Hello,

We build handling machines to order, usually one at a time, for small warehouses. Many of these customers still move cartons by hand between floor and pallet. We want to offer them a self-driving carton handler: a mobile base with a folding arm that finds a carton, picks it up and sets it down on a stack without crushing it. We expect to build 20 a year.

The cartons weigh up to 10 kg and are 150 to 500 mm wide. Some have open tops. They stand on the floor or on pallets 1,100 mm square and 150 mm high, and are stacked until the middle of the top carton is 1.1 m above the floor. The machine must reach 350 mm in from the pallet's near edge, and shift sideways along it without turning.

Aisles are tight, so it may be no wider than 650 mm when travelling. It parks under benches, so no higher than 1.1 m. We want 0.7 m/s on dusty indoor concrete that dips up to 5 mm under a wheel. It is delivered over a hand ramp, so keep it below 125 kg. Our chargers are for 48 V lithium packs, and it should work three hours on a charge.

People work beside it. It has to stop for them, and a lost supply must not drop the arm or the carton. If the computer fails, someone on site must still be able to move the machine and its arm by hand. The stop functions will be assessed to ISO 13849-1.

We aim at a build cost of 60,000 euros each, with no more than 5,000 euros of tooling for the whole product. We are machine builders with a handful of fitters and no moulding shop.

Regards

## Design

**A base that slides sideways in a narrow aisle**

1. **Four omni wheels on the diagonals.** Two driven wheels with castors cost less but can't shift sideways. Four steered wheels can, but need eight motors. Each 152 mm wheel gets a 200 W motor and a 25:1 gearhead, rated 14 N m. Together they push 4 × 14/0.076 × 0.71 = 520 N; 110 kg at 0.8 m/s² needs 88 N.

2. **A lobed skirt.** The wheels touch the floor 288 mm from the centre, on a square of 407 mm. A plain round skirt that reaches as far as the lobes would be 680 mm wide, over the limit. With a lobe over each wheel the body is 582 mm wide.

3. **The front wheels share a rocker.** On a rigid frame, a 5 mm dip would unload a wheel that the steering needs. The rocker turns 1° each way, which follows 407 × tan 1° = 7 mm. Two 45 N/mm springs at ±120 mm centre it with 2 × 45 × 120² N mm/rad, or 23 N m per degree.

**Reaching over a pallet from so small a footprint**

4. **A column that bends and telescopes.** A bought six-axis arm must carry the gripper as well as the carton, so the 10 kg class is too small. I use a waist, a bend 450 mm above the floor, a 350 mm lift, a wrist, and two fingers that each slide and swing. With the wheels that makes twelve axes.

5. **One lift stage.** Retracted, the column is 990 mm high. At full stroke its two covers still overlap by 14 mm. A second stage would add a screw and rails for height that nobody asks for.

6. **The reach is limited by balance.** The arm can reach further than the base can balance. A safety controller therefore keeps the centre of mass 48 mm inside the wheel square, so at most 203 − 48 = 155 mm ahead of the middle.

**What each axis must hold**

7. The carton weighs 98 N.
   - Bend: fully stretched, 98 N × 1.23 m = 121 N m of 380. The other 259 N m hold 40 kg of arm at 0.66 m.
   - Wrist: 98 N × 0.49 m = 48 N m of 92, which leaves 44 for the gripper.
   - Lift: 560 N, which leaves 462 N, or 47 kg, for head and gripper.
   - Swings: 49 N × 0.21 m = 10 N m of 20 each.
   - Waist: 245 N m. Its axis is upright, so on a level floor it only accelerates the arm.

8. **Waist and bend share one joint design.** Housing, shaft, sleeve, motor and brake are the same; the reducer's ratio, 100:1 or 160:1, and the end cap differ. This serves the cost aim, because 20 machines then need 40 of each shared piece. The crossed-roller bearing in the waist's reducer carries the overhung arm; the bend has a second bearing on its far side. Two 10 mm dowels, 64 mm apart, take the bend's peak torque of 800 N m into the pedestal: 800/0.064 = 12.5 kN each, or 159 MPa in shear. The pins drawn, ISO 2338, are unhardened; hardened ones must replace them unless a strength check clears them.

9. **The lift must not fall.** Two 15 mm rails lie in grooves of 12 mm aluminium cheeks, with a 16 × 10 ball screw between them. That screw runs back under load, and its motor drives through a belt. So a second brake sits on the screw itself: 1 N m × 2π/0.01 m holds 628 N even if the belt breaks.

**Holding an open carton without crushing it**

10. **Two side paddles.** Suction cups need a closed lid. At 250 N a side, the grip needs a friction of 98/500 = 0.2, which clean rubber pads should give; with dust or a jolt it is to be tested. Load cells at the slide nuts measure the grip.

11. **Each finger has its own slide and swing.** The pads can meet an off-centre carton without shoving it, and the swings keep it level while the arm leans. The Tr12x3 screws have a lead angle of 5.2° and lock themselves, so the grip outlasts the supply.

12. **Stiffness sizes the hand.** The grip bends the breast plate with 250 N × 0.31 m = 78 N m, so a 10 × 24 mm spine runs across its back. The paddles are 12 mm 7075 aluminium, at about 24 MPa where the blade begins.

**Covers, cables and a dead machine**

13. **Most covers are sintered PA12, 2 to 3 mm thick.** Moulds for so many shapes would far exceed 5,000 euros. Printing also allows bosses and laps at no extra tooling.

14. **The arm's cables run inside, except along the bars of an open gripper.** The waist's bore is 24 mm. The largest trunk plug, 19 × 13 mm, has a diagonal of 23 mm and passes the empty bore; whether the later plugs pass beside the cables already laid is to be tested. In the lift, cables of up to 5 mm roll in chains of 38 mm radius. A roller blind closes the column's slot below the carriage against dust.

15. **Stopping doesn't depend on the computer.** Two scanners and two stop buttons report to the safety controller. If the supply fails, a 47 mF module gives ½ × 0.047 × (48² − 36²) = 23.7 J; holding the arm until its brakes shut takes 250 W × 0.06 s = 15 J. Below 44 V the module gives less than that, and a pack charged to 54.6 V runs lower before it is empty. So before release the module must grow, or work must end above 44 V. A hold-to-run button releases the brakes of wheels, waist, bend, lift or wrist. A freed bend or wrist could let the arm sink past its balance and tip the base, so the arm's releases pass a contact in the safety controller. Near that limit the contact opens as soon as the arm moves outward, and the brake shuts until the button is let go and pressed anew; otherwise a held button would let the arm sink step by step. The arm can still be pushed back. Each press may let it sink a little, so someone must hold it. How near the limit this starts, and how far the arm sinks, is to be tested. Without the controller the arm's brakes stay shut, so it has its own 24 V cable from the converter and doesn't depend on the computer.

16. **The grip opens with a hand key.** Screws that lock themselves would also hold a trapped hand. Each has a 3 mm hexagon socket in its tail, reached through an 8 mm hole in the gripper's side: the left finger's on the right, the right finger's on the left. At 500 N the screw takes at most 500 × 0.003/(2π × 0.28) = 0.85 N m, and the motor's 0.32 N m brake adds 0.32 × 30/20 = 0.48 N m through the belt. That makes 1.33 N m, or 44 N on each side of a 30 mm screwdriver handle. The key, a bought screwdriver that the model leaves off, hangs on the pendant's hook.

**Making**

- Floor plate and rocker: 10 mm S355, laser-cut and tapped. The floor plate puts about 11 kg low down.
- Cheeks, stands and top plate: aluminium, laser-cut, with seats, slots, grooves and counterbores milled.
- Joint housings and caps: turned aluminium. Shafts: turned 42CrMo4 with ground seats.
- Ties, carriage and gripper frame: milled aluminium.
- Panels: laser-cut sheet. Covers: sintered PA12, mostly painted.
- Bought: motors, reducers, bearings, rails, screws, wheels, drives, battery, computer, sensors.

**Assembly and service**

1. Build the wheel units; fit them to floor plate and rocker.
2. Fit wheel drives, plug panel, battery and posts.
3. Build the waist on the bench. Hang it and the electrics shelf from the top plate, and lower the whole onto the posts.
4. Add turntable, stands and bend joint. Plug the drive, then fit its cap.
5. Build the column and lift, then the column covers.
6. Add neck, wrist, gripper and fingers.
7. Fit the skirt, pendant, camera and deck plate.

The waist's cap, drive and brake come out downward through a 130 mm hole, but only with the rear wheel units off. Fuses are reached under the deck plate.

**Check against the brief**

- 10 kg payload: to be tested. The axis ratings cover the carton; the arm's own weight is still to be confirmed on the scales.
- Carton width 150 to 500 mm: met, 128 to 608 mm between the pads. Open tops: met, the grip is from the sides.
- Finding a carton, with a depth camera on the carriage, and setting it down uncrushed: to be tested.
- Cartons on the floor: met in geometry. With the column bent 88° forward and the hand pointing 68° down and the paddles swung level, the middle of the pads is 0.11 m above the floor.
- Carton middle at 1.1 m: met. With the column 15° forward, the pads reach 1.25 m.
- 350 mm into the pallet: met in geometry. At 1.1 m height the pads reach 742 mm ahead of the centre, 419 mm beyond the nose. Balance is to be tested; I estimate 800 to 890 mm as its limit.
- Sideways travel: met.
- Width 650 mm: met when empty, 582 mm with fingers closed; missed with a carton wider than 278 mm, because each finger stands 186 mm out beyond its pad's face. A 500 mm carton leaves 75 mm a side, too little for this swing joint: may wide cartons keep to broader aisles? Height 1.1 m: met, 990 mm.
- 0.7 m/s: the wheels allow 12.6 rad/s × 0.076 m/0.71 = 1.35 m/s, and the controller 0.8 m/s with the arm tucked in. Whether a tucked carton leaves the balance margin for this must be worked out from the weighed parts. With the arm raised and leaning it only creeps at 0.05 m/s.
- 5 mm dips: met, 7 mm. Dust: to be tested.
- 125 kg: estimated at 100 kg; to be weighed. Whether the hem, 20 mm above the floor, and the screw heads under the floor plate, at 18 mm, clear the ends of your ramp depends on its slope, which I need.
- 48 V: met for the pack. It charges at 54.6 V through a socket with a pilot contact; do your chargers fit both? Three hours: to be tested; 960 Wh allows a mean of 320 W.
- Stopping for people: missed for someone lying down, otherwise to be tested. The scanners' windows are 268 to 294 mm above the floor, so lower obstacles pass unseen. They must sit lower, in the skirt, to see someone lying on the floor; their height and number have to be worked out around the wheels.
- Supply loss: met by calculation for the grip; for the arm only above 44 V, until the module or the cut-off is changed. Its brakes hold more than each axis's rating, at the bend 5 × 160 = 800 N m against 380. Both to be tested.
- Moving by hand: to be tested for base and arm, whose brakes can be released but whose hand forces aren't known; met by calculation for the slides, with 1.33 N m at a hand key even without supply, to be tested; missed for the swings, which stay locked, even on a trapped hand. The swings' brakes need a release core; whether the chains take the thicker cables must be checked.
- ISO 13849-1: to be assessed; the performance level that each stop function needs and reaches has to be worked out.
- Build cost: not costed; parts and labour must be priced against 60,000 euros before release. Tooling: no moulds; drilling jigs not costed.

I also accept a hand that gives: at full grip I estimate 3.5 mm at a pad, to be tested.

The model that follows has neither the lower scanners nor the swings' release yet. I won't release it for building before both are in and the hold-up module, the bend's dowels and the cost are settled. Your answer on wide cartons decides only whether the fingers are redrawn.

design.py (build123d, millimetres) builds the pieces and their assembly, and ends with product, the parts list, where each made piece names the folder of its shop programs. Its other words: bodies: what moves as one, the first standing still; joins: how the copies of a body hold; joints: a tree, each at 0 in the pose drawn; stops: copies that meet at the end of a range; couples: gears, screws, belts and cables; rolls: how it runs on the floor; springs: their two ends; cables: drawn only; order: each copy with the way it comes from, and how far; show: about six seconds of the product at work; along: threaded on before the wire is fixed; slings: cloth or cord fast to two bodies; carries: the load of its use; yearly: how many are made in a year; spec: the ratings, loads, sizes and flows of such a product; drives: what moves each axis; tools: tool points with their payload; unit: two parts of one bought reducer or screw. Part 1 of 6:

FILE: design.py
import math
from functools import cache
from types import SimpleNamespace

from build123d import *


X, Y, Z = Vector(1, 0, 0), Vector(0, 1, 0), Vector(0, 0, 1)


def polar(r, angle, z=0.0):
    return Vector(r * math.cos(math.radians(angle)), r * math.sin(math.radians(angle)), z)


def ring(d, count, first=0.0):
    """The points of a bolt circle."""
    return [tuple(polar(d / 2, first + k * 360 / count))[:2] for k in range(count)]


def grid(us, vs):
    return [(u, v) for u in us for v in vs]


def shifted(points, du, dv):
    return [(u + du, v + dv) for u, v in points]


def both(value):
    return (-value, value)


# ---------------------------------------------------------------- axes; the robot faces -x, its left side is -y
WAIST_X = 60  # the waist stands behind the middle of the base
BEND_Z = 450
WRIST_X, WRIST_Z = 0, 838
FINGER_X = -285  # finger axis, from the wrist axis
LIFT_STROKE, SLIDE_STROKE = 350, 240  # the lift goes as far as its two covers still overlap
LIFT_LEAD, SLIDE_LEAD = 10, 3  # a ball screw lifts; the slides' Tr12x3 screws (5.2 degrees) lock themselves, so the grip holds without power

# ---------------------------------------------------------------- fastening
CLEAR = {3: 3.4, 4: 4.5, 5: 5.5, 6: 6.6, 8: 9}  # clearance holes, ISO 273 medium
SINK = {3: 6.5, 4: 8, 5: 10}  # counterbores for socket heads
BLIND = {3: 8, 4: 11, 5: 13, 6: 16, 8: 22}  # depth of blind tapped holes
PITCH = {3: 0.5, 4: 0.7, 5: 0.8, 6: 1, 8: 1.25}
PILOT_HOLE = 2.3  # for 2.9 mm tapping screws in plastic
LEAD_IN, SLIP, PRESS, GLUE = 0.5, 0.04, 0.035, 0.06  # chamfer; play of a pilot; interference; glue gap
CAP_PLAY = 0.1  # of a joint cap's thin spigot in its housing
DOWEL_SLOT = 1  # the slot for a dowel that clocks a piece is so much longer than wide
M7, K5, G7 = 0.01, 0.005, 0.02  # a fixed bearing's seat (M7) is so much under its ring, its journal (k5) so much over; a sliding seat (G7) is so much over its ring
BELT_SLACKEN, BELT_TIGHTEN, SET_FLAT = 3, 1, 0.5  # how far a belt's motor slides each way; depth of the flat under a set screw
WALL = 3  # printed covers

# ---------------------------------------------------------------- skirt: a round body with a lobe over each wheel
DECK_Z, HEM_Z = 260, 20
SKIRT_ROWS = [  # height, radius of the body, reach of the lobe on the diagonal
    (HEM_Z, 289, 330), (50, 291, 337), (85, 290, 340), (120, 287, 338), (155, 281, 329),
    (185, 274, 314), (210, 267, 295), (230, 259, 273), (246, 251, 249), (DECK_Z, 242, 222)]
LOBE_CENTRE, LOBE_BLEND = 190, 4
SEAM_GAP, DECK_HOLE_R = 0.4, 100
SEAM_SCREWS = [(8, 156), (8, 238)]  # x, z on both sides
DOOR_HALF, DOOR_TOP, DOOR_SCREWS = 56, 146, [(-48, 80), (48, 80)]
REAR_SLOT, REAR_SLOT_TOP = (-20, 50), 160
SKIRT_SCREWS = [(50, 215), (150, 150)]  # on each rear quarter
BOSS_D, STOP_REST, DECK_PLATE_REST = 12, (183, 66), (-220, 40)  # bosses from the deck down to the top plate
FUSE_HATCH = ((-190, -86), both(92))  # in the deck, under the deck plate and over the row of fuses

# ---------------------------------------------------------------- on the deck
SCANNERS, SCANNER_W, SCANNER_SCREWS = grid([0], both(190)), 50, [(-20, -20), (20, 20)]
DECK_PLATE = [(-298, 28), (-172, 180), (-82, 180)]  # the right half of its outline
DECK_PLATE_Z, DECK_PLATE_T = 269, 2
DECK_PLATE_SCREWS = grid((-163, -91), both(168))
BRACKET_SCREWS, BRACKET_T, CAMERA_LEAD_Z = grid([-280], both(13)), 6, 244
LINE_CAMERA = Pos(-301, 0, 236) * Rot(0, -135, 0)  # it looks at the floor ahead
LINE_CAMERA_SCREWS = grid([0], both(14))
STOP_AT, BUTTONS_AT, ANTENNAS_AT = (208, 54), [(220, -12), (221, 16)], [(224, -38), (221, -57)]
HOOK_Y, HOOK_W, HOOK_X, HOOK_FOOT, HOOK_T = -47, 38, 288, 150, 3
HOOK_BAR, HOOK_SCREWS = ((233, 251), (-76, 39)), [(216, -70), (230, -25), (229, 33)]
PRONG_Y, PRONG_W, PRONG_END = 28, 22, 332  # the pendant's coiled cable hangs on it
PENDANT_Z, PENDANT = 186, (48, 46, 68)
PENDANT_SCREWS = [(HOOK_Y, PENDANT_Z + z) for z in both(22)]

# ---------------------------------------------------------------- chassis
FLOOR_Z, FLOOR_T, FRAME_R = 26, 10, 244
FLOOR_TOP = FLOOR_Z + FLOOR_T
SERVICE_HOLE_D = 130  # under the waist: with the rear wheel units off (two screws each), its cap, drive and brake come out downward
SERVICE_COVER, SERVICE_SCREWS = (160, 2), shifted(ring(146, 4), WAIST_X, 0)  # it keeps the harness off the floor
TOP_WINDOW, TOP_TONGUE = ((-196, -60), both(105)), (-76, 40)  # the window is over the fuses and the computer's plugs
SHELF_BACK, SHELF_NOTCH = 108, ((-30, FRAME_R), both(78))
FLOOR_FRONT, ROCKER_BACK, ROCKER_TIP, ROCKER_FRONT = -118, -122, -152, -212
SHELF_Z, SHELF_T = 125, 4
SHELF_TOP = SHELF_Z + SHELF_T
TOP_Z, TOP_T, TOP_BACK = 222, 12, 192
TOP_FACE = TOP_Z + TOP_T
POST_D, POSTS_AT = 30, grid(both(85), both(190)) + grid([175], both(95))
HANGERS_AT = grid([-150], both(150)) + grid([75], both(105))
PIVOT_Z, PIVOT_HALF, PIVOT_TOP = 58, 22, 76
PIVOT_BACK, SWING_X = -84, (-178, -122)
PIVOT_SCREWS, SWING_SCREWS = grid((-106, -91), both(14)), grid((-166, -132), both(15))
PIN_D, PIN_SEAT_D, PIN_WASHER_T, BUSH_D, BUSH_FLANGE, THRUST_T = 16, 14, 4, 20, 2, 2
WHEEL_R, WHEEL_W, WHEEL_ANGLES = 76, 38, (135, 225, 45, 315)  # front right, front left, rear right, rear left
SEAT_R, SEAT_T, SEAT_HALF, SEAT_TOP = 236, 24, 36, 36  # the gearhead's face, from the middle of the base; the wheels stand as far out as the lobes allow
SEAT_FOOT = FLOOR_TOP - WHEEL_R
SEAT_SCREWS = grid(both(27), [SEAT_T / 2])
GEARHEAD_SCREWS, GEARHEAD_PILOT, GEARHEAD_SHAFT = ring(52, 4, 45), 40, 14  # 60 mm planetary gearhead
GEARHEAD_COLLAR = (17, 5)  # the shoulder on its shaft, against which the hub is drawn
KEY_W, KEY_DEPTH, WHEEL_BEARING, WHEEL_BEARING_Z = 5, 2.3, (25, 37, 7), 22  # DIN 6885 keyway; 6805
HUB_FLANGE, HUB_END, WHEEL_BORE, WHEEL_SCREWS = (25, 33), 39, 22, ring(36, 4, 45)
# Two soft springs centre the rocker (23 N m a degree), so that its wheels follow 7 mm of warp in the floor; then the pin of a strut meets the head of the screw that seats the spring.
ROCKER_STRUTS, STRUT_D, STRUT_PIN_D, ROCKER_PLAY = grid([-190], (120, -120)), 20, 9.8, 2.2
ROCKER_SPRING, ROCKER_PRELOAD, SPRING_SEAT_H = (10.2, 19.5, 32), 5, 6  # ISO 10243: inside, outside, free length
STRUT_FOOT = FLOOR_TOP + ROCKER_SPRING[2] - ROCKER_PRELOAD
BATTERY_X, BATTERY = 181, (112, 150, 143)  # it slides out backward, with plug panel and rear stops off and the clamps slackened
CLAMP_XS, CLAMP_Y, CLAMP_T, CLAMP_H, CLAMP_PAD = (146, 214), 82, 4, 145, (20, 130, 3)  # the clamps land on pillars; only their foam bears on the pack
CLAMP_PILLARS, BATTERY_STOP = grid(CLAMP_XS, both(CLAMP_Y)), (12, 18)
BATTERY_STOPS = shifted(grid(both((BATTERY[0] + BATTERY_STOP[0]) / 2), both(55)), BATTERY_X, 0)
BATTERY_PORTS, BATTERY_PORT = (-25, 20), (10, 14, 14)  # y of the main port and of the charging port, on its rear top edge
PANEL_X, PANEL_Y, PANEL_W, PANEL_T, PANEL_TOP, PANEL_DEPTH, LUG_T = 281, 15, 66, 3, 156, 22, 10  # behind the panel's parts: angled lugs, then 12 of air
PANEL_POST = (16, 10)  # a post behind each edge of the panel takes a kick on the main switch
PANEL_POSTS = shifted(grid([PANEL_X - PANEL_T - PANEL_POST[0] / 2], both((PANEL_W - PANEL_POST[1]) / 2)), 0, PANEL_Y)
PANEL_SCREW_ZS, PANEL_POST_SCREWS = (62, 144), grid(both(4), [0])
PANEL_SCREWS, PANEL_FOOT_SCREWS = grid([y for _, y in PANEL_POSTS], PANEL_SCREW_ZS), [p for at in PANEL_POSTS for p in shifted(PANEL_POST_SCREWS, *at)]
CHARGE_AT, PLUG_AT, SWITCH_AT = (PANEL_Y, 54), (PANEL_Y, 82), (PANEL_Y, 135)
RELEASE_AT, SELECTOR_AT = shifted(grid(both(11), [107]), PANEL_Y, 0)
BOARD_AT, BOARD, BOARD_R, BOARD_LIFT = (-73, 0), (80, 178, 1.6), 3, 8
BOARD_SCREWS = grid(both(35), both(84)) + grid([2], (-13, 43))
# From the board's front edge: the fuses, the power plugs, the control plugs. A trunk is a power cable and a control cable, and has a row of its own.
FUSE_X, POWER_X, CONTROL_X, CONTROL_PITCH = -30, -10, 10, 3
TRUNK_ROWS = {"left wheels": -6, "waist": 8, "bend": 22, "right wheels": 36, "arm": 50}
CONTROL_COLUMNS = {name: 6 if name == "arm" else 4 for name in TRUNK_ROWS}
BOARD_PLUGS = {"battery": (22, -68), "contactor": (20, -42), "converter": (POWER_X, -63), "hold-up": (POWER_X, -52), "resistor": (POWER_X, -20),
               "bus": (11.5, -20), "safety bus": (11.5, 73), "stop": (11.5, 83), "release": (29, 72), **{f"{name} power": (POWER_X, y) for name, y in TRUNK_ROWS.items()},
               **{f"{name} control": (CONTROL_X + CONTROL_PITCH * (CONTROL_COLUMNS[name] - 1) / 2, y) for name, y in TRUNK_ROWS.items()}}
BOARD_PEGS = {  # by diameter, the holes for the locating pegs of the Mini-Fit Sr., Mega-Fit and Micro-Fit headers
    3: shifted(grid([1.85], both(10.73)), *BOARD_PLUGS["contactor"]),
    1.8: [(POWER_X + 5.62, TRUNK_ROWS[name] + 3.48) for name in ("waist", "bend")],
    1.02: [(CONTROL_X + CONTROL_PITCH * k, y - 2.44) for name, y in TRUNK_ROWS.items() for k in (-1, CONTROL_COLUMNS[name])]}
EAR, EAR_T = 6, 3  # screw ears of the electrical units
UNITS = {  # length, width, height; where each stands: x, y, z, turn
    "Computer": ((150, 110, 50), [(-172, 0, SHELF_TOP, 90)]),
    "Converter": ((90, 50, 30), [(-80, -120, SHELF_TOP, 0)]),
    "Safety relay": ((100, 60, 23), [(-80, 124, SHELF_TOP, 0)]),
    "Hold-up module": ((100, 56, 56), [(28, 150, SHELF_TOP, 90)]),
    "Contactor": ((50, 36, 34), [(30, -150, SHELF_TOP, 0)]),
    "Braking resistor": ((70, 28, 15), [(0, -208, SHELF_TOP, 0)]),
    "Inertial sensor": ((30, 30, 12), [(-35, 212, SHELF_TOP, 0)]),
    "Wheel drive": ((76, 50, 28), [(x, side * 180, FLOOR_TOP, side * 90) for x in both(30) for side in (1, -1)])}
SHELF_WAYS, SHELF_WAY_D, SHELF_GROMMET_BORE = grid([-30], both(172)), 25, 18  # cable ways down to the wheel drives

# ---------------------------------------------------------------- rotary joints
# Along each joint's z: the reducer's rear face is 0, its output faces +z, the motor lies below.
# The rotor shaft runs in two like bearings: a fixed one behind the motor, and one that slides to its place in the reducer's output.
# The drive stands proud of the housing with all its sockets on its outer face; the cap is a notched cup that goes on when they are plugged.
# A hollow output's bore is as wide as the shaft's end face: through it an anvil backs the shaft while the rear bearing and the encoder ring are pressed on. The sleeve then closes it.
# A swing's output is closed, so its rear bearing is pressed into the housing first, and slides onto the shaft wet with retaining compound.
# Two shaft seals shut the grease in: one in the reducer's rear bore, and one beyond the front bearing, ahead of the shaft's own bore.
LARGE = SimpleNamespace(  # waist and bend: size 40 strain wave unit, 115 mm frameless motor
    flange_d=160, flange_t=22, nose_d=127, out_z=61, bolt=8, bolts=ring(144, 8, 22.5), wave_d=92,
    out_d=100, out_bolt=8, out_bolts=ring(66, 8, 22.5), pilot_d=48, dowel=(6, 20), dowel_at=(33, 0),
    stator_d=115, gap_d=66, rotor_bore=44, stator_end=-39, bearing=(40, 52, 7), shaft_bore=30, sleeve=(24, 28), anvil_way=39,
    rear_seal=(50, 95, 10), front_seal=(40, 47, 4), lead=3.2, lead_way=(12, 47.5),
    bulkhead=(-41, -50), brake_d=82, brake_t=16, brake_circle=72, drive_d=84, drive_lift=9, port=(33, 12), ports=both(19),
    housing_d=124, rear_bore=108, length=73, collar=8, cap_floor=-88, notch=27, cap_screw="ISO7380 M3x25")
MEDIUM = SimpleNamespace(  # wrist: size 25 unit, 68 mm motor
    flange_d=100, flange_t=24, nose_d=80, out_z=39, bolt=4, bolts=ring(90, 8, 22.5), wave_d=58,
    out_d=62, out_bolt=5, out_bolts=ring(46, 8, 22.5), pilot_d=32, dowel=(5, 16), dowel_at=(23, 0),
    stator_d=68, gap_d=41, rotor_bore=29, stator_end=-37, bearing=(25, 37, 7), shaft_bore=18, sleeve=(12, 16), anvil_way=24,
    rear_seal=(35, 62, 7), front_seal=(25, 32, 4), lead=2.2, lead_way=(10, 26.5),
    bulkhead=(-40, -50), brake_d=58, brake_t=16, brake_circle=50, drive_d=60, drive_lift=9, port=(27, 12), ports=both(6.5),
    housing_d=81, rear_bore=67, length=74, collar=6, cap_floor=-103.5, notch=15, cap_screw="ISO4762 M3x40")
SMALL = SimpleNamespace(  # finger swings: size 17 unit, 50 mm motor
    flange_d=79, flange_t=22, nose_d=62, out_z=38, bolt=4, bolts=ring(71, 6, 0), wave_d=40,
    out_d=48, out_bolt=4, out_bolts=ring(24, 6, 0), pilot_d=12, dowel=(3, 10), dowel_at=(0, 12),
    stator_d=50, gap_d=30, rotor_bore=18, stator_end=-25, bearing=(15, 24, 5), shaft_bore=8, sleeve=None,
    rear_seal=(22, 42, 7), front_seal=(15, 21, 3), lead=1.6, lead_way=(8, 18.5),
    bulkhead=(-28, -36), brake_d=44, brake_t=14, brake_circle=36, drive_d=46, drive_lift=14, port=(22, 8), ports=[0],
    rear_bore=54, length=46)
WAIST_TURN = 180  # the notch in the waist's cap looks toward the power board, and its cap's screws stand clear of the wheel motors
STATOR_TOP, SPIGOT, WAVE_T, RING_T = -5, 3, 10, 3
SLEEVE_RIM = 2  # the shoulder on which a sleeve stops in the output
SHAFT_FLAT, SEAL_LIP = 1, 0.4  # the flat that drives the brake's hub; a seal's lip is so much under its shaft
SWING_ROD, SWING_ROD_FOOT = (6, 100), -61  # turns with a swing's output, and brings its angle back to the drive
CAP_T, CAP_WAY, NOTCH_DEPTH, BRAKE_PILOT = 4, 32, 15, 2
DRIVE_T, PORT_H, OUTLET_X, LEAD_SOCKET_ANGLE, BRAKE_LEAD = 1.6, 8, -9.5, 140, 1.6  # a drive's board, its sockets, and the flat lead of a brake
POWER_D, HEAVY_POWER_D, CONTROL_D, CAMERA_CABLE_D = 6.5, 7.5, 5, 5  # cables: 2 x 1.5 mm2, 2 x 2.5 mm2, a trunk's control cores, USB 3
GUIDE_X, GUIDE_WALL, GUIDE_SCREWS = (19, 48), 1.5, grid([44], both(15))  # in the bend's cap
GUIDE_LANES = {"control": (-7, CONTROL_D), "power": (0, POWER_D), "camera": (7, CAMERA_CABLE_D)}
BEND_BEARING, WRIST_BEARING = (40, 52, 7), (35, 47, 7)  # 6808, 6807

# ---------------------------------------------------------------- pedestal, from the bend axis
DRUM_R, DRUM_HALF = 85, 56
FLANGE_R, FLANGE_Z, FLANGE_T, FLANGE_SCREWS = 135, -185, 4, ring(258, 6)
CONE_R, CONE_MID, CONE_TOP = 122, (108, -100), (74, -12)  # radius at the foot; radius and height further up
SCOOP_AT, SCOOP_R = (32, -8), 128
DRUM_BLEND, SCOOP_BLEND, FLANGE_BLEND = 25, 6, 3
TURNTABLE_T = 4
YOKE_X, YOKE_Y, YOKE_TOP, STAND_T = 60, 39, -150, 12
STAND_BORE = LARGE.housing_d + 0.1
STAND_SCREWS, STAND_WAY, STAND_RING_R = grid(both(50), (-176, -159)), (both(38), (-118, -50)), 69
STAND_DOWEL, STAND_DOWELS = (10, 24), grid(both(32), [-168])  # they carry the bend's torque

# ---------------------------------------------------------------- column covers, from the bend axis
LOWER, UPPER = (57, 194, 113), (50, 200, 119)  # front, back, half width
CROWN_R, FRONT_R, BACK_R = 270, 22, 20
SEAM_Z, LOWER_TOP = 110, 490  # the covers overlap by 14 at the top of the lift
UPPER_FOOT, UPPER_TOP = 126, 474
ARCH_X, ARCH_Z, ARCH_R, ARCH_BLEND = 124, 540, 225, 17
THROAT_R, NOTCH_HALF, NOTCH_TOP, SLOT_HALF = 25, 58, 0, 52
HEEL_SCREWS = [(-31, 56), (-31, -56), (96, -21), (152, 100), (85, 100)]
LOWER_SIDE_SCREW, LOWER_BACK_Y = (85, 119), 40
LINER_SCREWS = [(88, -33), (112, -8)]

# ---------------------------------------------------------------- lift, from the bend axis
CHEEK_Y, CHEEK_T, CHEEK_R, CHEEK_FRONT, CHEEK_BACK, CHEEK_TOP = 78, 12, 75, 78, 168, 503
CHEEK_OUT = CHEEK_Y + CHEEK_T
CHEEK_KNEES, CHEEK_LEAN, CHEEK_HOLE = (92, 200), 24, (84, 30)
CHEEK_WINDOW_X, CHEEK_WINDOW_ZS = (136, 156), ((256, 330), (384, 478))  # the lift motor's lead passes the lower one
RAIL_X, RAIL_FOOT, RAIL_SCREWS = 120, 25, [(120, 54 + 60 * k) for k in range(8)]  # 15 mm profile rail
RAIL_W, RAIL_SEAT = 15, 1.5  # each rail lies in a groove, milled in one set-up with the cheek's bore; shims as thick lie under the blocks
RAIL_PLAY = 0.4  # the rail is pushed against the groove's rear flank and screwed tight; the front flank stands clear
BLOCK_ZS, BLOCK_SCREWS = (59, 121), grid(both(13), both(13))
LEG_Y, LEG_T, LEG_BACK, LEG_TOP = 40, 10, 137, 462
LEG_OUT = LEG_Y + LEG_T
LEG_FOOT, LEG_KNEE, LEG_EAR, LEG_HEAD, LEG_WINDOW = 38, 190, 170, 92, ((84, 112), (160, 250))
LEG_INSTEP = [(72, 139), (92, 100), (100, LEG_FOOT)]  # it clears the blind
FACE_X, FACE_T, FACE_FOOT, FACE_HALF = 49, 12, 128, 63  # the carriage's front plate
FACE_BACK = FACE_X + FACE_T
FACE_SCREWS = grid(both(45), (145, 200, 260, 315))
UPPER_SCREWS, UPPER_EDGE_SCREWS = grid(both(45), [454]), grid(both(58), (140, 300))
CAMERA_Z, CAMERA_D, CAMERA_T = 232, 61, 26
CAMERA_SCREWS, CAMERA_WAY = grid(both(9), [CAMERA_Z]), (-31, 168)
FACE_SPARES = [(0, 149), (0, 168), (-27, 184)]  # screws close these fixing holes for other sensors
# A spring roller blind closes the front slot below the carriage; its edges run in grooves behind the lower cover's lips.
BLIND_AT, BLIND_CASE, BAND_HALF, BAND_T, BAND_PLAY = (73, 73), 26, 75, 0.5, 1.5
BLIND_BAR, BLIND_BAR_SCREWS, BLIND_SCREWS = (3, 10), grid(both(35), [FACE_FOOT + 5]), shifted(grid(both(6), [0]), *BLIND_AT)
LIFT_X, LIFT_MOTOR_X, LIFT_D = 152, 96, 16
TIE_Z, TIE_T, TIE_X, TIE_SCREWS = 53, 14, (139, 159), grid((143, 155), [60])
RIB_ZS, RIB_T, RIB_SCREWS, RIB_FRONT, RIB_WEB, RIB_GAP = (130, 240), 12, (151, 162), 146, 174, 58
NUT_SEAT_HALF = [(131, 22), (139, 30), (139, LEG_Y), (172, LEG_Y)]
NUT_Z, NUT_SEAT, NUT_SCREWS, NUT_SIDE_SCREWS = 75, (85, 120), ring(38, 4, 45), grid((145, 163), [102])
BRIDGE_Z, BRIDGE_X, BRIDGE_SCREWS, BRIDGE_SINK = 488, (140, 168), grid((145, 162), [495.5]), (9, 5.5)  # carries motor and screw; the chains slide over the sunk heads
TIE_DOWEL, TIE_DOWEL_AT, BRIDGE_DOWEL, BRIDGE_DOWEL_AT = (5, 20), (149, 60), (6, 20), (153.5, 495.5)  # they set cheeks, rails and screw parallel
LIFT_BUFFERS, BUFFER_H = grid([LIFT_X], both(32)), 18
TOP_BUFFERS = grid([160], both(32))
LIFT_BEARING, TAIL_BEARING = (12, 28, 12), (10, 26, 8)  # 3001, 6000
LIFT_RETAINER = 20  # half the distance between its screws
LIFT_BELT_Z, LIFT_TEETH, LIFT_END = 511, (30, 50), 529
HOOD_RADII, HOOD_TOP, HOOD_SCREWS = (27, 18), 526, grid([150], both(36))  # the guard over the belt
LIFT_BRAKE, LIFT_BRAKE_SHAFT, LIFT_BRAKE_SCREWS = (39, 21), 8, grid([LIFT_X], both(24))  # on the screw's own foot, under the tie
LIFT_KEYS = ((5, 2.3), (3, 1.4))  # DIN 6885, for the motor's pulley and the screw's: width, depth in the hub
LIFT_DRIVE_AT, LIFT_DRIVE, LIFT_LEAD_AT = (126, 190), (44, 66, 16), (145, 478)
LIFT_DRIVE_SCREWS = shifted(grid(both(LIFT_DRIVE[0] / 2 + EAR), [0]), *LIFT_DRIVE_AT)
# An energy chain stands between each cheek and the lower cover: the right one for the arm's trunk, the left one for the camera's cable.
# In a chain's own frame the bend is centred on the origin and the two runs go along -y; fixed and moving are their lengths at the start of the stroke.
# The links snap open, so no plug has to pass them. Every cable in a chain rolls at 7.5 diameters or more.
LIFT_CHAIN = SimpleNamespace(inside=10, height=15, width=16, gap=1, radius=38, fixed=2, moving=177, end=24, reach=11, pitch=12)
LIFT_CHAIN_AT, CHAIN_EAR_T = (118, 371), 2.5
BELT_PITCH, PULLEY_W, PULLEY_HUB = 3, 11, 7

# ---------------------------------------------------------------- neck and gripper body, from the wrist axis
NECK_HALF, NECK_R, NECK_BACK, NECK_T, NECK_WALL = 78, 53, 109, 12, 2.5
NECK_IN, ROOT_X = NECK_HALF - NECK_T, NECK_BACK - NECK_T
NECK_SCREWS, NECK_COVER_SCREWS = grid([103], (-32, 0, 32)), grid([103], both(38))  # into the root
NECK_TIES = grid([73], both(35))  # two spacers tie the sides together
NECK_DOWEL, NECK_DOWELS = (6, 12), grid([103], both(43))  # they carry the wrist's torque
NECK_DOWEL_DEPTH = NECK_DOWEL[1] / 2 + 1
ROOT_SCREWS, HARNESS_WAY = grid(both(45), both(41)), (37, 0)  # y, z
PALM_FRONT, PALM_WIDEST, PALM_HALF_T, PALM_FULL, SKIN_T = -192, -165, 61, 2.7, 3
PALM_IN = PALM_HALF_T - SKIN_T
PALM_ROWS = [(0, 238, 251), (20, 235, 249), (36, 227, 244), (49, 215, 237), (PALM_IN, 202, 230)]  # height, length behind the widest place, half width
PALM_LIP, PALM_LIP_T = 18, 6
NECK_GAP_X, PALM_Y, PALM_T, PALM_HUB_R = -57, 81, 14, 50
PALM_OUT = PALM_Y + PALM_T
TAIL_GAP_X, TAIL_GAP_Y = -147, 148
BREAST_T, BREAST_HALF = 8, 222  # the front plate
BREAST_BACK = PALM_FRONT + BREAST_T
SPINE_H, SPINE_HALF = 24, 5  # a rib on its back, between the bars, carries the grip's moment from finger to finger
SPINE_BACK, BREAST_LUG = BREAST_BACK + SPINE_H, 9  # each cheek seats on the spine and on a lug as high
BREAST_CORNER = 6.5  # in the gaps for the fingers' tails
PALM_MID = PALM_Y + PALM_T / 2
BREAST_SCREWS = [(side * PALM_MID, side * z) for side in (-1, 1) for z in (0, 53.5)]
SKIN_SCREWS, RIM_SCREWS = grid((-64, -122), both(PALM_MID)), [(-100, 216), (-12, 166)]
SKIN_SCREW_DEPTH = 6.5  # one of these holes ends in the narrow prong beside a slide's window
SKIN_SPARES = grid([-82], (-28, -15))  # as on the carriage plate

# ---------------------------------------------------------------- the left slide, from the wrist axis; the right one is the same, turned over
SLIDE_Z, SLIDE_X, SLIDE_MOTOR_X, SLIDE_D = 27, -134, -86, 12
SLIDE_KEY, SLIDE_KEY_WAY = (3, 5), 8  # hexagon socket in the screw's tail, its width and depth; the hole through which a hand key reaches it
SLIDE_RAIL_Y, SLIDE_RAIL_SCREWS = (-146, 204), [(-131 + 40 * k, SLIDE_Z) for k in range(9)]  # 15 mm miniature rail
SLIDE_BLOCK_YS, SLIDE_BLOCK_SCREWS = (118, 184), grid(both(10), both(12.5))
BAR_X, BAR_WEB, BAR_HALF, BAR_END = (-182, -154.5), -168, 20.5, 205  # under the grip of 250 N, bar and frame let a pad give about 3.5 mm and toe out 0.6 degrees
BAR_TOP, BAR_SINK, BAR_REBATE, BAR_CLIPS = SLIDE_Z + BAR_HALF, 3, 3.5, (-40, -120)  # the load cell's lead is bonded into the rebate
BAR_SCREWS, NUT_PLATE_SCREWS = grid((-176, -161), (14, 37)), grid([-161], (21, 33))
BAR_DOWEL, BAR_DOWELS = (6, 20), grid([-168.5], (12, 39))  # they set the two swing axes in line and carry the swing's torque
CELL_T, CELL_SCREWS, NUT_PLATE_T = 20, grid([SLIDE_X], (SLIDE_Z - 16, SLIDE_Z + 16)), 8
NUT_PLATE_BACK = SLIDE_X + 19
STOP_PAD, STOP_T, STOP_HALF, STOP_SCREWS = (11, 3, 26), 12, 15, grid([214], (SLIDE_Z - 9, SLIDE_Z + 9))
SLIDE_BEARING, SLIDE_RETAINER, SLIDE_TAIL_BEARING = (8, 22, 11), 16, (6, 19, 6)  # 30/8, 626
TAIL_T, TAIL_SCREWS = 8, grid([BREAST_BACK + STOP_T / 2], (SLIDE_Z - 3.5, SLIDE_Z + 3.5))
SLIDE_BELT_Y, SLIDE_TEETH, SLIDE_END = -103, (20, 30), -121
SLIDE_MOTOR_SCREWS = shifted(ring(46, 2, 45), SLIDE_MOTOR_X, SLIDE_Z)
SLIDE_DRIVE_AT, SLIDE_DRIVE, SLIDE_SOCKETS = (-70, -35), (60, 34, 16), grid((-22, -7, 8, 23), [0])
SLIDE_DRIVE_SCREWS = shifted(grid(both(SLIDE_DRIVE[0] / 2 + EAR), [0]), *SLIDE_DRIVE_AT)
GUARD_SCREWS, GUARD_Y, GUARD_RADII, GUARD_WALL = grid((-108, -80), [2]), (101, 125), (17, 13.5), 2
GUARD_NOTCH, GUARD_NOTCH_HALF = 6, 8  # room for the bar, which bows under the grip and covers this notch
SLIDE_DRIVE_WAY, LINK_WAY, PLUG_WAY = (-60, 18), (-60, 0), 15  # such a way lets a lead's plug through
FINGER_CHAIN = SimpleNamespace(inside=5, height=8, width=8.7, gap=0.5, radius=35, fixed=121, moving=3, end=14, reach=17, pitch=7)  # it lies flat between bar and skin
FINGER_CHAIN_AT = (-125, 40)

# ---------------------------------------------------------------- fingers, from the finger axis; y counts from the middle of the gripper, fingers closed
NOSE_R, BOSS_R, FINGER_WALL, FINGER_BLEND = 45, 43, 2.5, 6
FINGER_BACK, FINGER_TAIL, FINGER_KNEE = 88, 134, 66  # back and tail stay clear of the body when the grip bows the bar
FINGER_Y, FINGER_T, FINGER_OUT = 170, 14, 250
BOSS_SCREWS, BOSS_PILOT = ring(72, 4, 45), 60
FINGER_COVER_SCREWS = [(-2, 35), (126, 28), (78, -49)]
FINGER_WAY = (123, 50.5)
PAD_Y, PAD_T, PADDLE_Y, PADDLE_T = 64, 6, 74, 12
PADDLE_OUT = PADDLE_Y + PADDLE_T
PADDLE_TIP, PADDLE_TOP, PADDLE_W, PADDLE_ROOT_R = -320, 4, 66, 45
RECESS_D, RECESS = 34, 4.5
PAD_FROM, PAD_TO, PAD_W = -290, -127, 72
PAD_Z = PADDLE_TOP - PADDLE_W / 2
PAD_SCREWS = grid((-282, -237, -192), (PAD_Z - 23, PAD_Z + 23))
TIP_HOLE = (-309, PAD_Z)


# ---------------------------------------------------------------- features that many pieces have
FOOTED = (Align.CENTER, Align.CENTER, Align.MIN)
CUT = Mode.SUBTRACT


def at_x(x, points):
    return [(x, y, z) for y, z in points]


def at_y(y, points):
    return [(x, y, z) for x, z in points]


def at_z(z, points):
    return [(x, y, z) for x, y in points]


def across(y):
    """The upright plane at y: a sketch's x and y are the robot's x and z."""
    return Plane.XZ.offset(-y)


def facing(points, out):
    return [Plane(origin=point, z_dir=out).location for point in points]


def holes(points, d, depth, out=Z):
    """Holes into a face that looks along out."""
    with Locations(*facing(points, -out)):
        Cylinder(d / 2, depth, align=FOOTED, mode=CUT)


def pegs(points, d, height, out=Z):
    with Locations(*facing(points, out)):
        Cylinder(d / 2, height, align=FOOTED)


def bore(point, d, depth, out=Z):
    """A seat with a lead-in."""
    holes([point], d, depth, out)
    with Locations(*facing([point], -out)):
        Cone(d / 2 + LEAD_IN, d / 2, LEAD_IN, align=FOOTED, mode=CUT)


def dowel_holes(points, size, out):
    """Blind reamed holes for half of a dowel; they end in the drill's point."""
    d, depth = size[0], size[1] / 2 + 1
    holes(points, d, depth, out)
    with Locations(*facing([Vector(point) - out * depth for point in points], -out)):
        Cone(d / 2, 0, 0.3 * d, align=FOOTED, mode=CUT)


def dowel_slot(point, centre, d, depth, out):
    """Clocks a piece that a pilot or another dowel places at centre: the slot points there, and takes up the scatter of their distance."""
    with BuildSketch(Plane(origin=point, x_dir=Vector(point) - Vector(centre), z_dir=out)) as slot:
        SlotCenterToCenter(DOWEL_SLOT, d + SLIP)
    extrude(slot.sketch, depth, dir=-out, mode=CUT)


def hole_and_slot(points, d, depth, out):
    """Takes a pair of dowels: a reamed hole for the first, a slot for the second."""
    holes(points[:1], d, depth, out)
    dowel_slot(points[1], points[0], d, depth, out)


def block(xs, ys, zs, mode=Mode.ADD):
    with Locations((min(xs), min(ys), min(zs))):
        Box(*(max(span) - min(span) for span in (xs, ys, zs)), align=(Align.MIN,) * 3, mode=mode)


def turned(*outline, mode=Mode.ADD):
    """A body of revolution about z through points (diameter, z); a third number chamfers that corner."""
    points = []
    for k, (d, z, *edge) in enumerate(outline):
        here = Vector(d / 2, z)
        beside = [Vector(p[0] / 2, p[1]) for p in (outline[k - 1], outline[(k + 1) % len(outline)])]
        points += [here + (p - here).normalized() * edge[0] for p in beside] if edge else [here]
    with BuildSketch(Plane.XZ) as profile:
        Polygon(*[(p.X, p.Y) for p in points], align=None)
    revolve(profile.sketch, axis=Axis.Z, mode=mode)


def tube(inner, outer, z0, z1, mode=Mode.ADD):
    turned((inner, z0), (outer, z0), (outer, z1), (inner, z1), mode=mode)


def patch(us, vs, radius=0, mode=Mode.ADD):
    """A rectangle in a sketch, from its edges."""
    with Locations(((us[0] + us[1]) / 2, (vs[0] + vs[1]) / 2)):
        size = abs(us[1] - us[0]), abs(vs[1] - vs[0])
        RectangleRounded(*size, radius, mode=mode) if radius else Rectangle(*size, mode=mode)


def belt_slots(points, d, toward):
    """Slots in a sketch, in which a motor slides along x to tension its belt; toward is the side of the other pulley."""
    with Locations(*shifted(points, toward * (BELT_SLACKEN - BELT_TIGHTEN) / 2, 0)):
        SlotCenterToCenter(BELT_SLACKEN + BELT_TIGHTEN, d, mode=CUT)


def belt_outline(xs, radii, grow=0.0):
    """The outline round two pulleys on the x axis."""
    (x0, r0), (x1, r1) = sorted((x, r + grow) for x, r in zip(xs, radii))
    lean = math.degrees(math.asin((r0 - r1) / (x1 - x0)))
    a, b = polar(r0, 90 - lean) + X * x0, polar(r1, 90 - lean) + X * x1
    with BuildSketch() as outline:
        with BuildLine():
            ThreePointArc(a, (x0 - r0, 0), (a.X, -a.Y))
            ThreePointArc(b, (x1 + r1, 0), (b.X, -b.Y))
            Line(a, b)
            Line((a.X, -a.Y), (b.X, -b.Y))
        make_face()
    return outline.sketch


def corners(sketch, *points):
    return [min(sketch.vertices(), key=lambda v: math.dist((v.X, v.Y), point)) for point in points]


def seat_places(points):
    """Points of a wheel seat's foot, (across, outward), at each of the four wheels."""
    return [[tuple(polar(SEAT_R + r, a) + polar(t, a + 90))[:2] for t, r in points] for a in WHEEL_ANGLES]


def unit_screws(*names):
    return [tuple(Vector(x, y) + polar(side * (UNITS[name][0][0] / 2 + EAR), turn))[:2] for name in names for x, y, z, turn in UNITS[name][1] for side in (-1, 1)]


def chain_ear(c, moving):
    """The two screws of an energy chain's fixed or moving end, in the chain's frame."""
    run, x = (c.moving, -c.radius) if moving else (c.fixed, c.radius)
    return grid([x - c.reach], [y - run - c.end / 2 for y in both(c.pitch / 2)])


LIFT_CHAIN_SCREWS = [shifted(chain_ear(LIFT_CHAIN, moving), *LIFT_CHAIN_AT) for moving in (False, True)]
FINGER_CHAIN_SCREWS = [shifted(chain_ear(FINGER_CHAIN, moving), *FINGER_CHAIN_AT) for moving in (False, True)]
SHELF_UNITS = [name for name in UNITS if name != "Wheel drive"]


# ---------------------------------------------------------------- outer bodies, from which the covers are cut
def skirt_radius(angle, body_r, lobe_reach):
    """The skirt's radius at an angle from the x axis: the body and the lobe, blended."""
    off = math.radians(angle % 90 - 45)
    lobe_r = lobe_reach - LOBE_CENTRE
    across = (LOBE_CENTRE * math.sin(off)) ** 2
    lobe = LOBE_CENTRE * math.cos(off) + math.sqrt(max(lobe_r**2 - across, 0))
    return body_r + LOBE_BLEND * math.log1p(math.exp((lobe - body_r) / LOBE_BLEND))


@cache
def skirt_body(inset=0.0):
    """One quarter (+x, +y) of the skirt and a little more; with an inset, the room inside it."""
    sections = []
    for k, (z, body_r, lobe_reach) in enumerate(SKIRT_ROWS):
        slope = 1 + 0.25 * k / len(SKIRT_ROWS)
        z += (k == len(SKIRT_ROWS) - 1) * (2 - inset) - (k == 0) * (2 + inset)
        rim = [polar(skirt_radius(a, body_r, lobe_reach) - inset * slope, a, z) for a in range(-15, 106, 3)]
        corner = Vector(-100 - inset, -100 - inset, z)
        sections.append(Wire([Edge.make_spline(rim, parameters=list(range(len(rim)))), Edge.make_line(rim[-1], corner), Edge.make_line(corner, rim[0])]))
    return Solid.make_loft(sections)


@cache
def pedestal_body(inset=0.0):
    """A cone that runs into the middle of the drum, scooped at both sides for the heel."""
    with BuildPart() as body:
        with BuildSketch(Plane.XZ):
            with BuildLine():
                foot, top = (CONE_R - inset, FLANGE_Z - inset), (CONE_TOP[0] - inset, CONE_TOP[1])
                ThreePointArc(foot, (CONE_MID[0] - inset, CONE_MID[1]), top)
                Polyline(top, (0, top[1]), (0, foot[1]), foot)
            make_face()
        revolve(axis=Axis.Z)
        Cylinder(DRUM_R - inset, 2 * DRUM_R, rotation=(90, 0, 0))
        for side in (1, -1):
            with BuildSketch(across(side * (DRUM_HALF - inset))):
                with Locations(SCOOP_AT):
                    Circle(SCOOP_R + inset)
            extrude(amount=CONE_R, dir=(0, side, 0), mode=Mode.SUBTRACT)
        fillet([edge for edge in body.edges().filter_by(GeomType.BSPLINE) if abs((edge @ 0.5).Y) < DRUM_HALF - SCOOP_BLEND], DRUM_BLEND + inset)
        fillet([edge for edge in body.edges().filter_by(GeomType.BSPLINE) if abs((edge @ 0.5).Y) > DRUM_HALF + SCOOP_BLEND], SCOOP_BLEND - inset)
    return body.part


def column_section(front, back, half, inset=0.0):
    """A flat front, flat sides and a crowned back."""
    with BuildSketch() as section:
        with Locations((back - CROWN_R, 0)):
            Circle(CROWN_R - inset)
        with Locations((front + inset, 0)):
            Rectangle(back, 2 * (half - inset), align=(Align.MIN, Align.CENTER), mode=Mode.INTERSECT)
        edges = [v for v in section.vertices() if abs(v.Y) > 1]
        fillet([v for v in edges if v.X > front + FRONT_R], BACK_R - inset)
        fillet(section.vertices().group_by(Axis.X)[0], FRONT_R - inset)
    return section.sketch


@cache
def heel_body(inset=0.0):
    """The left half of the heel and a little more: the drum's cheek, which sweeps back and up into the column."""
    front, back, half = LOWER
    corner_y = half - BACK_R
    corner_x = math.sqrt((CROWN_R - BACK_R) ** 2 - corner_y**2) + back - CROWN_R
    rows = [(y, back - CROWN_R + math.sqrt((CROWN_R - inset) ** 2 - y * y), 0) for y in (-12 - inset, 8, 28, 46, 62, 76, 87, 95)]
    for a in (22, 38, 54, 70, 84):
        r, a = BACK_R - inset, math.radians(a)
        rows.append((corner_y + r * math.sin(a), corner_x + r * math.cos(a), (BACK_R - 4 - inset) * (1 - math.cos(a))))
    sections, top = [], SEAM_Z + 2 + inset
    throat = Vector(front - THROAT_R, 0, math.sqrt((DRUM_R + THROAT_R) ** 2 - (front - THROAT_R) ** 2))
    for y, rear, edge in rows:
        drum, shift = DRUM_R - inset - edge, Vector(0, -y, 0)
        sweep = (rear**2 + top**2 - drum**2) / (2 * (rear - drum))
        centre = Vector(rear - sweep, 0, top)
        low, high = -centre.normalized() * drum, throat.normalized() * drum
        a, b, c = Vector(rear, 0, top), Vector(front + inset + edge, 0, throat.Z), Vector(front + inset + edge, 0, top)
        edges = [Edge.make_tangent_arc(a, (0, 0, -1), low), Edge.make_three_point_arc(low, (-drum, 0, 0), high), Edge.make_tangent_arc(b, (0, 0, -1), high), Edge.make_line(b, c), Edge.make_line(c, a)]
        sections.append(Wire(edges).translate(shift))
    return Solid.make_loft(sections)


def heel_notch(grow=0.0):
    """The arch in the back of the heel that clears the pedestal."""
    with BuildSketch(Plane.YZ) as arch:
        with Locations((0, NOTCH_TOP + grow)):
            Rectangle(2 * (NOTCH_HALF + grow), 2 * DRUM_R, align=(Align.CENTER, Align.MAX))
        fillet(arch.vertices().group_by(Axis.Y)[-1], 45 + grow)
    return arch.sketch


@cache
def head_cap_body(inset=0.0):
    """The arched top of the upper cover."""
    with BuildPart() as body:
        extrude(Plane.XY.offset(UPPER_TOP - inset) * column_section(*UPPER, inset), ARCH_Z - UPPER_TOP + 10)
        with Locations((ARCH_X, 0, ARCH_Z - ARCH_R)):
            Sphere(ARCH_R - inset, rotation=(0, -90, 0), mode=Mode.INTERSECT)
        arch = max(body.faces(), key=lambda f: f.center().Z)
        fillet(arch.edges(), ARCH_BLEND - inset)
    return body.part


def palm_outline(length, half, z=0.0, past=0.0):
    """The plan of the gripper body's left side, from ahead of its front face round to the neck."""
    front = PALM_FRONT - 8 - past
    points = [Vector(front, -half + 0.5, z), Vector((front + PALM_WIDEST) / 2, -half + 0.1, z)]
    for a in (0, 4, 10, 18, 27, 37, 47, 57, 67, 76):
        s, c = math.sin(math.radians(a)), math.cos(math.radians(a))
        points.append(Vector(PALM_WIDEST + length * s ** (2 / PALM_FULL), -half * c ** (2 / PALM_FULL), z))
    inner = [Vector(points[-1].X, past - 40, z), Vector(front, past - 40, z)]
    return Wire([Edge.make_spline(points, parameters=[-12, -6, 0, 11, 22, 35, 48, 61, 74, 87, 100, 114]), *Wire.make_polygon([points[-1], *inner, points[0]], close=False).edges()])


@cache
def palm_body(inset=0.0):
    """The left side of the gripper body: a half disc with a round rim."""
    rows = [(-z, a, b) for z, a, b in PALM_ROWS[:0:-1]] + PALM_ROWS
    return Solid.make_loft([palm_outline(a - inset * (1 + (z / PALM_IN) ** 2), b - inset * (1 + 0.4 * (z / PALM_IN) ** 2), z, inset) for z, a, b in rows])


def finger_outline(inset=0.0):
    """A round nose that widens to the gripper's thickness, with a tail over the upper half."""
    top, nose = PALM_HALF_T - inset, NOSE_R - inset
    turn = math.degrees(math.atan2(PALM_HALF_T, FINGER_KNEE) + math.acos(NOSE_R / math.hypot(FINGER_KNEE, PALM_HALF_T)))
    touch = polar(nose, turn)
    knee = touch.X + (top - touch.Y) * -math.tan(math.radians(turn))
    with BuildSketch() as outline:
        with BuildLine():
            ThreePointArc((touch.X, touch.Y), (-nose, 0), (touch.X, -touch.Y))
            Polyline((touch.X, -touch.Y), (knee, -top), (FINGER_BACK - inset, -top), (FINGER_BACK - inset, 2 + inset), (FINGER_TAIL - inset, 2 + inset), (FINGER_TAIL - inset, top), (knee, top), (touch.X, touch.Y))
        make_face()
        fillet([v for v in outline.vertices() if v.X > 0 and (abs(v.Y) > NOSE_R or v.X > FINGER_BACK + 1)], 8 - inset)
        fillet([v for v in outline.vertices() if abs(v.X - FINGER_BACK + inset) < 0.1 and abs(v.Y - 2 - inset) < 0.1], 4.5 + inset)
    return outline.sketch


def paddle_outline():
    """A round-tipped blade that is cranked below its root."""
    low = PADDLE_TOP - PADDLE_W
    with BuildSketch() as outline:
        with BuildLine():
            tip = PADDLE_TIP + PADDLE_W / 2
            rise, fall = polar(PADDLE_ROOT_R, 135), polar(PADDLE_ROOT_R, -75)
            Polyline((rise.X, rise.Y), (rise.X - rise.Y + PADDLE_TOP, PADDLE_TOP), (tip, PADDLE_TOP))
            ThreePointArc((tip, PADDLE_TOP), (PADDLE_TIP, low + PADDLE_W / 2), (tip, low))
            Polyline((tip, low), (fall.X - (fall.Y - low) / math.tan(math.radians(15)), low), (fall.X, fall.Y))
            ThreePointArc((fall.X, fall.Y), (PADDLE_ROOT_R, 0), (rise.X, rise.Y))
        make_face()
        fillet([v for v in outline.vertices() if -100 < v.X < -PADDLE_ROOT_R], 40)
    return outline.sketch


# ---------------------------------------------------------------- chassis and wheels
def make_floor_plate():
    with BuildPart() as plate:
        with BuildSketch(Plane.XY.offset(FLOOR_Z)) as outline:
            Circle(FRAME_R)
            patch((0, PANEL_X), (PANEL_Y - PANEL_W / 2 - 2, PANEL_Y + PANEL_W / 2 + 2), 4)
            patch((0, BATTERY_STOPS[-1][0] + 10), both(BATTERY_STOPS[-1][1] + 10), 4)
            with PolarLocations(SEAT_R, 2, -45, 180):
                RectangleRounded(2 * SEAT_T, 2 * SEAT_HALF + 10, 4)
            patch((-FRAME_R - 1, FLOOR_FRONT), both(FRAME_R), mode=CUT)
            with Locations((WAIST_X, 0)):
                Circle(SERVICE_HOLE_D / 2, mode=CUT)
        extrude(amount=FLOOR_T)
        holes(at_z(FLOOR_TOP, POSTS_AT), CLEAR[8], FLOOR_T)
        holes(at_z(FLOOR_TOP, PIVOT_SCREWS + sum(seat_places(SEAT_SCREWS)[2:], [])), CLEAR[6], FLOOR_T)
        holes(at_z(FLOOR_TOP, CLAMP_PILLARS), CLEAR[5], FLOOR_T)
        holes(at_z(FLOOR_TOP, PANEL_FOOT_SCREWS), CLEAR[4], FLOOR_T)
        holes(at_z(FLOOR_TOP, SERVICE_SCREWS + BATTERY_STOPS + unit_screws("Wheel drive")), 4, FLOOR_T)
    return plate.part


def make_service_cover():
    d, thickness = SERVICE_COVER
    with BuildPart() as cover:
        pegs([(WAIST_X, 0, FLOOR_Z)], d, thickness, -Z)
        holes(at_z(FLOOR_Z, SERVICE_SCREWS), CLEAR[4], thickness)
    return cover.part


def make_rocker():
    """Carries both front wheels, so that all four stay on the floor."""
    reach = math.sqrt(2) * (SEAT_R + SEAT_T + 2)
    with BuildPart() as rocker:
        with BuildSketch(Plane.XY.offset(FLOOR_Z)) as outline:
            half = [(ROCKER_BACK, reach + ROCKER_TIP), (ROCKER_TIP, reach + ROCKER_TIP), (ROCKER_FRONT, reach + ROCKER_FRONT)]
            Polygon(*half, *[(x, -y) for x, y in half[::-1]], align=None)
            fillet(outline.vertices(), 5)
        extrude(amount=FLOOR_T)
        holes(at_z(FLOOR_TOP, SWING_SCREWS + sum(seat_places(SEAT_SCREWS)[:2], [])), CLEAR[6], FLOOR_T)
        holes(at_z(FLOOR_TOP, ROCKER_STRUTS), 6, FLOOR_T)
    return rocker.part

def make_pivot_block():
    with BuildPart() as pivot:
        block((FLOOR_FRONT, PIVOT_BACK), both(PIVOT_HALF), (FLOOR_TOP, PIVOT_TOP))
        chamfer(pivot.edges().filter_by(Axis.X).group_by(Axis.Z)[-1], 6)
        bore((FLOOR_FRONT, 0, PIVOT_Z), PIN_SEAT_D, PIVOT_BACK - FLOOR_FRONT, -X)
        holes(at_z(FLOOR_TOP, PIVOT_SCREWS), 6, BLIND[6], -Z)
    return pivot.part


def make_rocker_block():
    with BuildPart() as swing:
        block(SWING_X, both(PIVOT_HALF), (FLOOR_TOP, PIVOT_TOP))
        chamfer(swing.edges().filter_by(Axis.X).group_by(Axis.Z)[-1], 6)
        for x, out in zip(SWING_X, (-X, X)):
            bore((x, 0, PIVOT_Z), BUSH_D, SWING_X[1] - SWING_X[0], out)
        holes(at_z(FLOOR_TOP, SWING_SCREWS), 6, BLIND[6], -Z)
    return swing.part


def make_rocker_pin():
    """z = 0 is the shoulder. It bears on a hardened washer, which spreads the screw's pull over the pivot block."""
    neck, tail = SWING_X[1] - SWING_X[0] + 2 * BUSH_FLANGE + 0.2, FLOOR_FRONT - THRUST_T - PIVOT_BACK + 1
    with BuildPart() as pin:
        turned((0, tail), (PIN_SEAT_D - 0.02, tail, LEAD_IN), (PIN_SEAT_D - 0.02, 0), (PIN_D - 0.05, 0, 0.1), (PIN_D - 0.05, neck), (24, neck), (24, neck + 6, LEAD_IN), (0, neck + 6))
        holes([(0, 0, tail)], 8, BLIND[8], -Z)
    return pin.part


def make_spring_strut():
    """Leads the force of a rocker spring up into the top plate. Its pin guides the spring and stops the rocker."""
    length, tip = TOP_Z - STRUT_FOOT, FLOOR_TOP + SPRING_SEAT_H + ROCKER_PLAY - STRUT_FOOT
    with BuildPart() as strut:
        turned((0, tip), (STRUT_PIN_D, tip, LEAD_IN), (STRUT_PIN_D, 0), (STRUT_D, 0), (STRUT_D, length), (0, length))
        holes([(0, 0, length)], 6, BLIND[6] + 2)
    return strut.part


def make_wheel_seat():
    """z is the wheel's axis, outward from the gearhead's face; y is up. The bearing slides in its bore: the gearhead alone sets the wheel's place."""
    with BuildPart() as seat:
        with BuildSketch() as outline:
            patch(both(SEAT_HALF), (SEAT_FOOT, SEAT_TOP))
            fillet(outline.vertices().group_by(Axis.Y)[-1], 10)
        extrude(amount=SEAT_T)
        bore((0, 0, SEAT_T), WHEEL_BEARING[1] + G7, SEAT_T)
        bore((0, 0, 0), GEARHEAD_PILOT, 4, -Z)
        holes(at_z(SEAT_T, GEARHEAD_SCREWS), CLEAR[5], SEAT_T)
        holes(at_z(SEAT_T, GEARHEAD_SCREWS), SINK[5], 6)
        holes(at_y(SEAT_FOOT, SEAT_SCREWS), 6, BLIND[6], -Y)
    return seat.part


def make_wheel_hub():
    """Its screw clamps it between the washer and the collar of the gearhead's shaft; its flange then stands 1 clear of the seat."""
    (back, front), foot = HUB_FLANGE, GEARHEAD_COLLAR[1]
    with BuildPart() as hub:
        turned((GEARHEAD_SHAFT, foot, 0.3), (WHEEL_BEARING[0] + K5, foot, LEAD_IN), (WHEEL_BEARING[0] + K5, WHEEL_BEARING_Z), (28, WHEEL_BEARING_Z), (28, back), (50, back), (50, front, LEAD_IN),
               (WHEEL_BORE - SLIP, front), (WHEEL_BORE - SLIP, HUB_END, LEAD_IN), (GEARHEAD_SHAFT, HUB_END))
        block((0, GEARHEAD_SHAFT / 2 + KEY_DEPTH), both(KEY_W / 2), (0, HUB_END), CUT)
        holes(at_z(front, WHEEL_SCREWS), 5, front - back)
    return hub.part


def make_post():
    length = TOP_Z - FLOOR_TOP
    with BuildPart() as post:
        Cylinder(POST_D / 2, length, align=FOOTED)
        holes([(0, 0, length)], 8, BLIND[8] + 2)
        holes([(0, 0, 0)], 8, BLIND[8] + 2, -Z)
    return post.part


def make_battery_clamp():
    with BuildPart() as clamp:
        with BuildSketch():
            RectangleRounded(22, 2 * CLAMP_Y + 20, 5)
        extrude(amount=CLAMP_T)
        holes(at_z(CLAMP_T, grid([0], both(CLAMP_Y))), CLEAR[5], CLAMP_T)
    return clamp.part


def bent_angle(corner, foot, leg, thickness, ys):
    """Sheet with one right-angled bend: the outer corner (x, z), the x where the foot ends, the z where the leg ends."""
    (x, z), dx, dz = corner, math.copysign(thickness, foot - corner[0]), math.copysign(thickness, leg - corner[1])
    with BuildSketch(across(ys[1])) as side:
        Polygon((x, z), (foot, z), (foot, z + dz), (x + dx, z + dz), (x + dx, leg), (x, leg), align=None)
        fillet(min(side.sketch_local.vertices(), key=lambda v: math.dist((v.X, v.Y), (x, z))), 2 * thickness)
        fillet(min(side.sketch_local.vertices(), key=lambda v: math.dist((v.X, v.Y), (x + dx, z + dz))), thickness)
    extrude(side.sketch, ys[1] - ys[0], dir=-Y)


def make_plug_panel():
    with BuildPart() as panel:
        with BuildSketch(Plane.YZ.offset(PANEL_X)):
            patch((PANEL_Y - PANEL_W / 2, PANEL_Y + PANEL_W / 2), (FLOOR_TOP, PANEL_TOP), 2)
        extrude(amount=-PANEL_T)
        holes(at_x(PANEL_X, PANEL_SCREWS), CLEAR[4], PANEL_T, X)
        holes(at_x(PANEL_X, (CHARGE_AT, SWITCH_AT)), 22.3, PANEL_T, X)  # 22 mm panel hole
        holes([(PANEL_X, *PLUG_AT)], 16.2, PANEL_T, X)
        holes(at_x(PANEL_X, (RELEASE_AT, SELECTOR_AT)), 12.2, PANEL_T, X)
    return panel.part


def make_panel_post():
    with BuildPart() as post:
        Box(*PANEL_POST, PANEL_TOP - FLOOR_TOP, align=FOOTED)
        holes(at_z(0, PANEL_POST_SCREWS), 4, BLIND[4] + 2, -Z)
        holes([(PANEL_POST[0] / 2, 0, z - FLOOR_TOP) for z in PANEL_SCREW_ZS], 4, BLIND[4], X)
    return post.part


def make_shelf():
    """Hangs under the top plate and carries the electrics."""
    with BuildPart() as shelf:
        with BuildSketch(Plane.XY.offset(SHELF_Z)):
            Circle(FRAME_R - 2)
            patch((SHELF_BACK, FRAME_R), both(FRAME_R), mode=CUT)
            patch(*SHELF_NOTCH, 25, CUT)
            with Locations(*POSTS_AT[:4]):
                Circle(POST_D / 2 + 2, mode=CUT)
            with Locations(*SHELF_WAYS):
                Circle(SHELF_WAY_D / 2, mode=CUT)
            with Locations(*ROCKER_STRUTS):
                Circle(STRUT_D / 2 + 1, mode=CUT)
        extrude(amount=SHELF_T)
        holes(at_z(SHELF_TOP, HANGERS_AT), CLEAR[5], SHELF_T)
        holes(at_z(SHELF_TOP, unit_screws(*SHELF_UNITS)), 4, SHELF_T)
        holes(at_z(SHELF_TOP, shifted(BOARD_SCREWS, *BOARD_AT)), 3, SHELF_T)
    return shelf.part


def make_top_plate():
    with BuildPart() as plate:
        with BuildSketch(Plane.XY.offset(TOP_Z)):
            Circle(FRAME_R - 3)
            for edge, side in zip(TOP_TONGUE, (-1, 1)):
                patch((TOP_BACK, FRAME_R + 1), (edge, side * FRAME_R), mode=CUT)
            patch(*TOP_WINDOW, 30, CUT)
            with Locations(*SCANNERS):
                Circle(8, mode=CUT)
            with Locations(*BUTTONS_AT):
                Circle(6, mode=CUT)
        extrude(amount=TOP_T)
        bore((WAIST_X, 0, TOP_Z), LARGE.nose_d, TOP_T, -Z)
        holes(at_z(TOP_FACE, shifted(LARGE.bolts, WAIST_X, 0)), LARGE.bolt, TOP_T)
        holes(at_z(TOP_FACE, POSTS_AT), CLEAR[8], TOP_T)
        holes(at_z(TOP_FACE, HANGERS_AT), CLEAR[5], TOP_T)
        holes(at_z(TOP_FACE, ROCKER_STRUTS), CLEAR[6], TOP_T)
        holes(at_z(TOP_FACE, [p for at in SCANNERS for p in shifted(SCANNER_SCREWS, *at)]), CLEAR[3], TOP_T)
        holes(at_z(TOP_FACE, DECK_PLATE_SCREWS + HOOK_SCREWS + [(x, side * y) for x, y in SKIRT_SCREWS for side in (-1, 1)]), 4, TOP_T)
    return plate.part


def make_power_board():
    with BuildPart() as board:
        with BuildSketch():
            RectangleRounded(BOARD[0], BOARD[1], BOARD_R)
        extrude(amount=BOARD[2])
        holes(at_z(BOARD[2], BOARD_SCREWS), 3.2, BOARD[2])
        for d, points in BOARD_PEGS.items():
            holes(at_z(BOARD[2], points), d, BOARD[2])
    return board.part


# ---------------------------------------------------------------- skirt and deck
def skirt_spot(x, z, side):
    """The plane that touches the skirt's left (-1) or right (1) side at x and z."""
    (z0, r0, _), (z1, r1, _) = next(pair for pair in zip(SKIRT_ROWS, SKIRT_ROWS[1:]) if pair[0][0] <= z < pair[1][0])
    slope = (r1 - r0) / (z1 - z0)
    r = r0 + slope * (z - z0)
    y = side * math.sqrt(r * r - x * x)
    return Plane(origin=(x, y, z), x_dir=(side * y, -side * x, 0), z_dir=(x / r, y / r, -slope))


SPOT_FACE, LAP = 0.8, 4.5  # depths below the skirt's face: under a screw's head, and where the lap's two layers meet
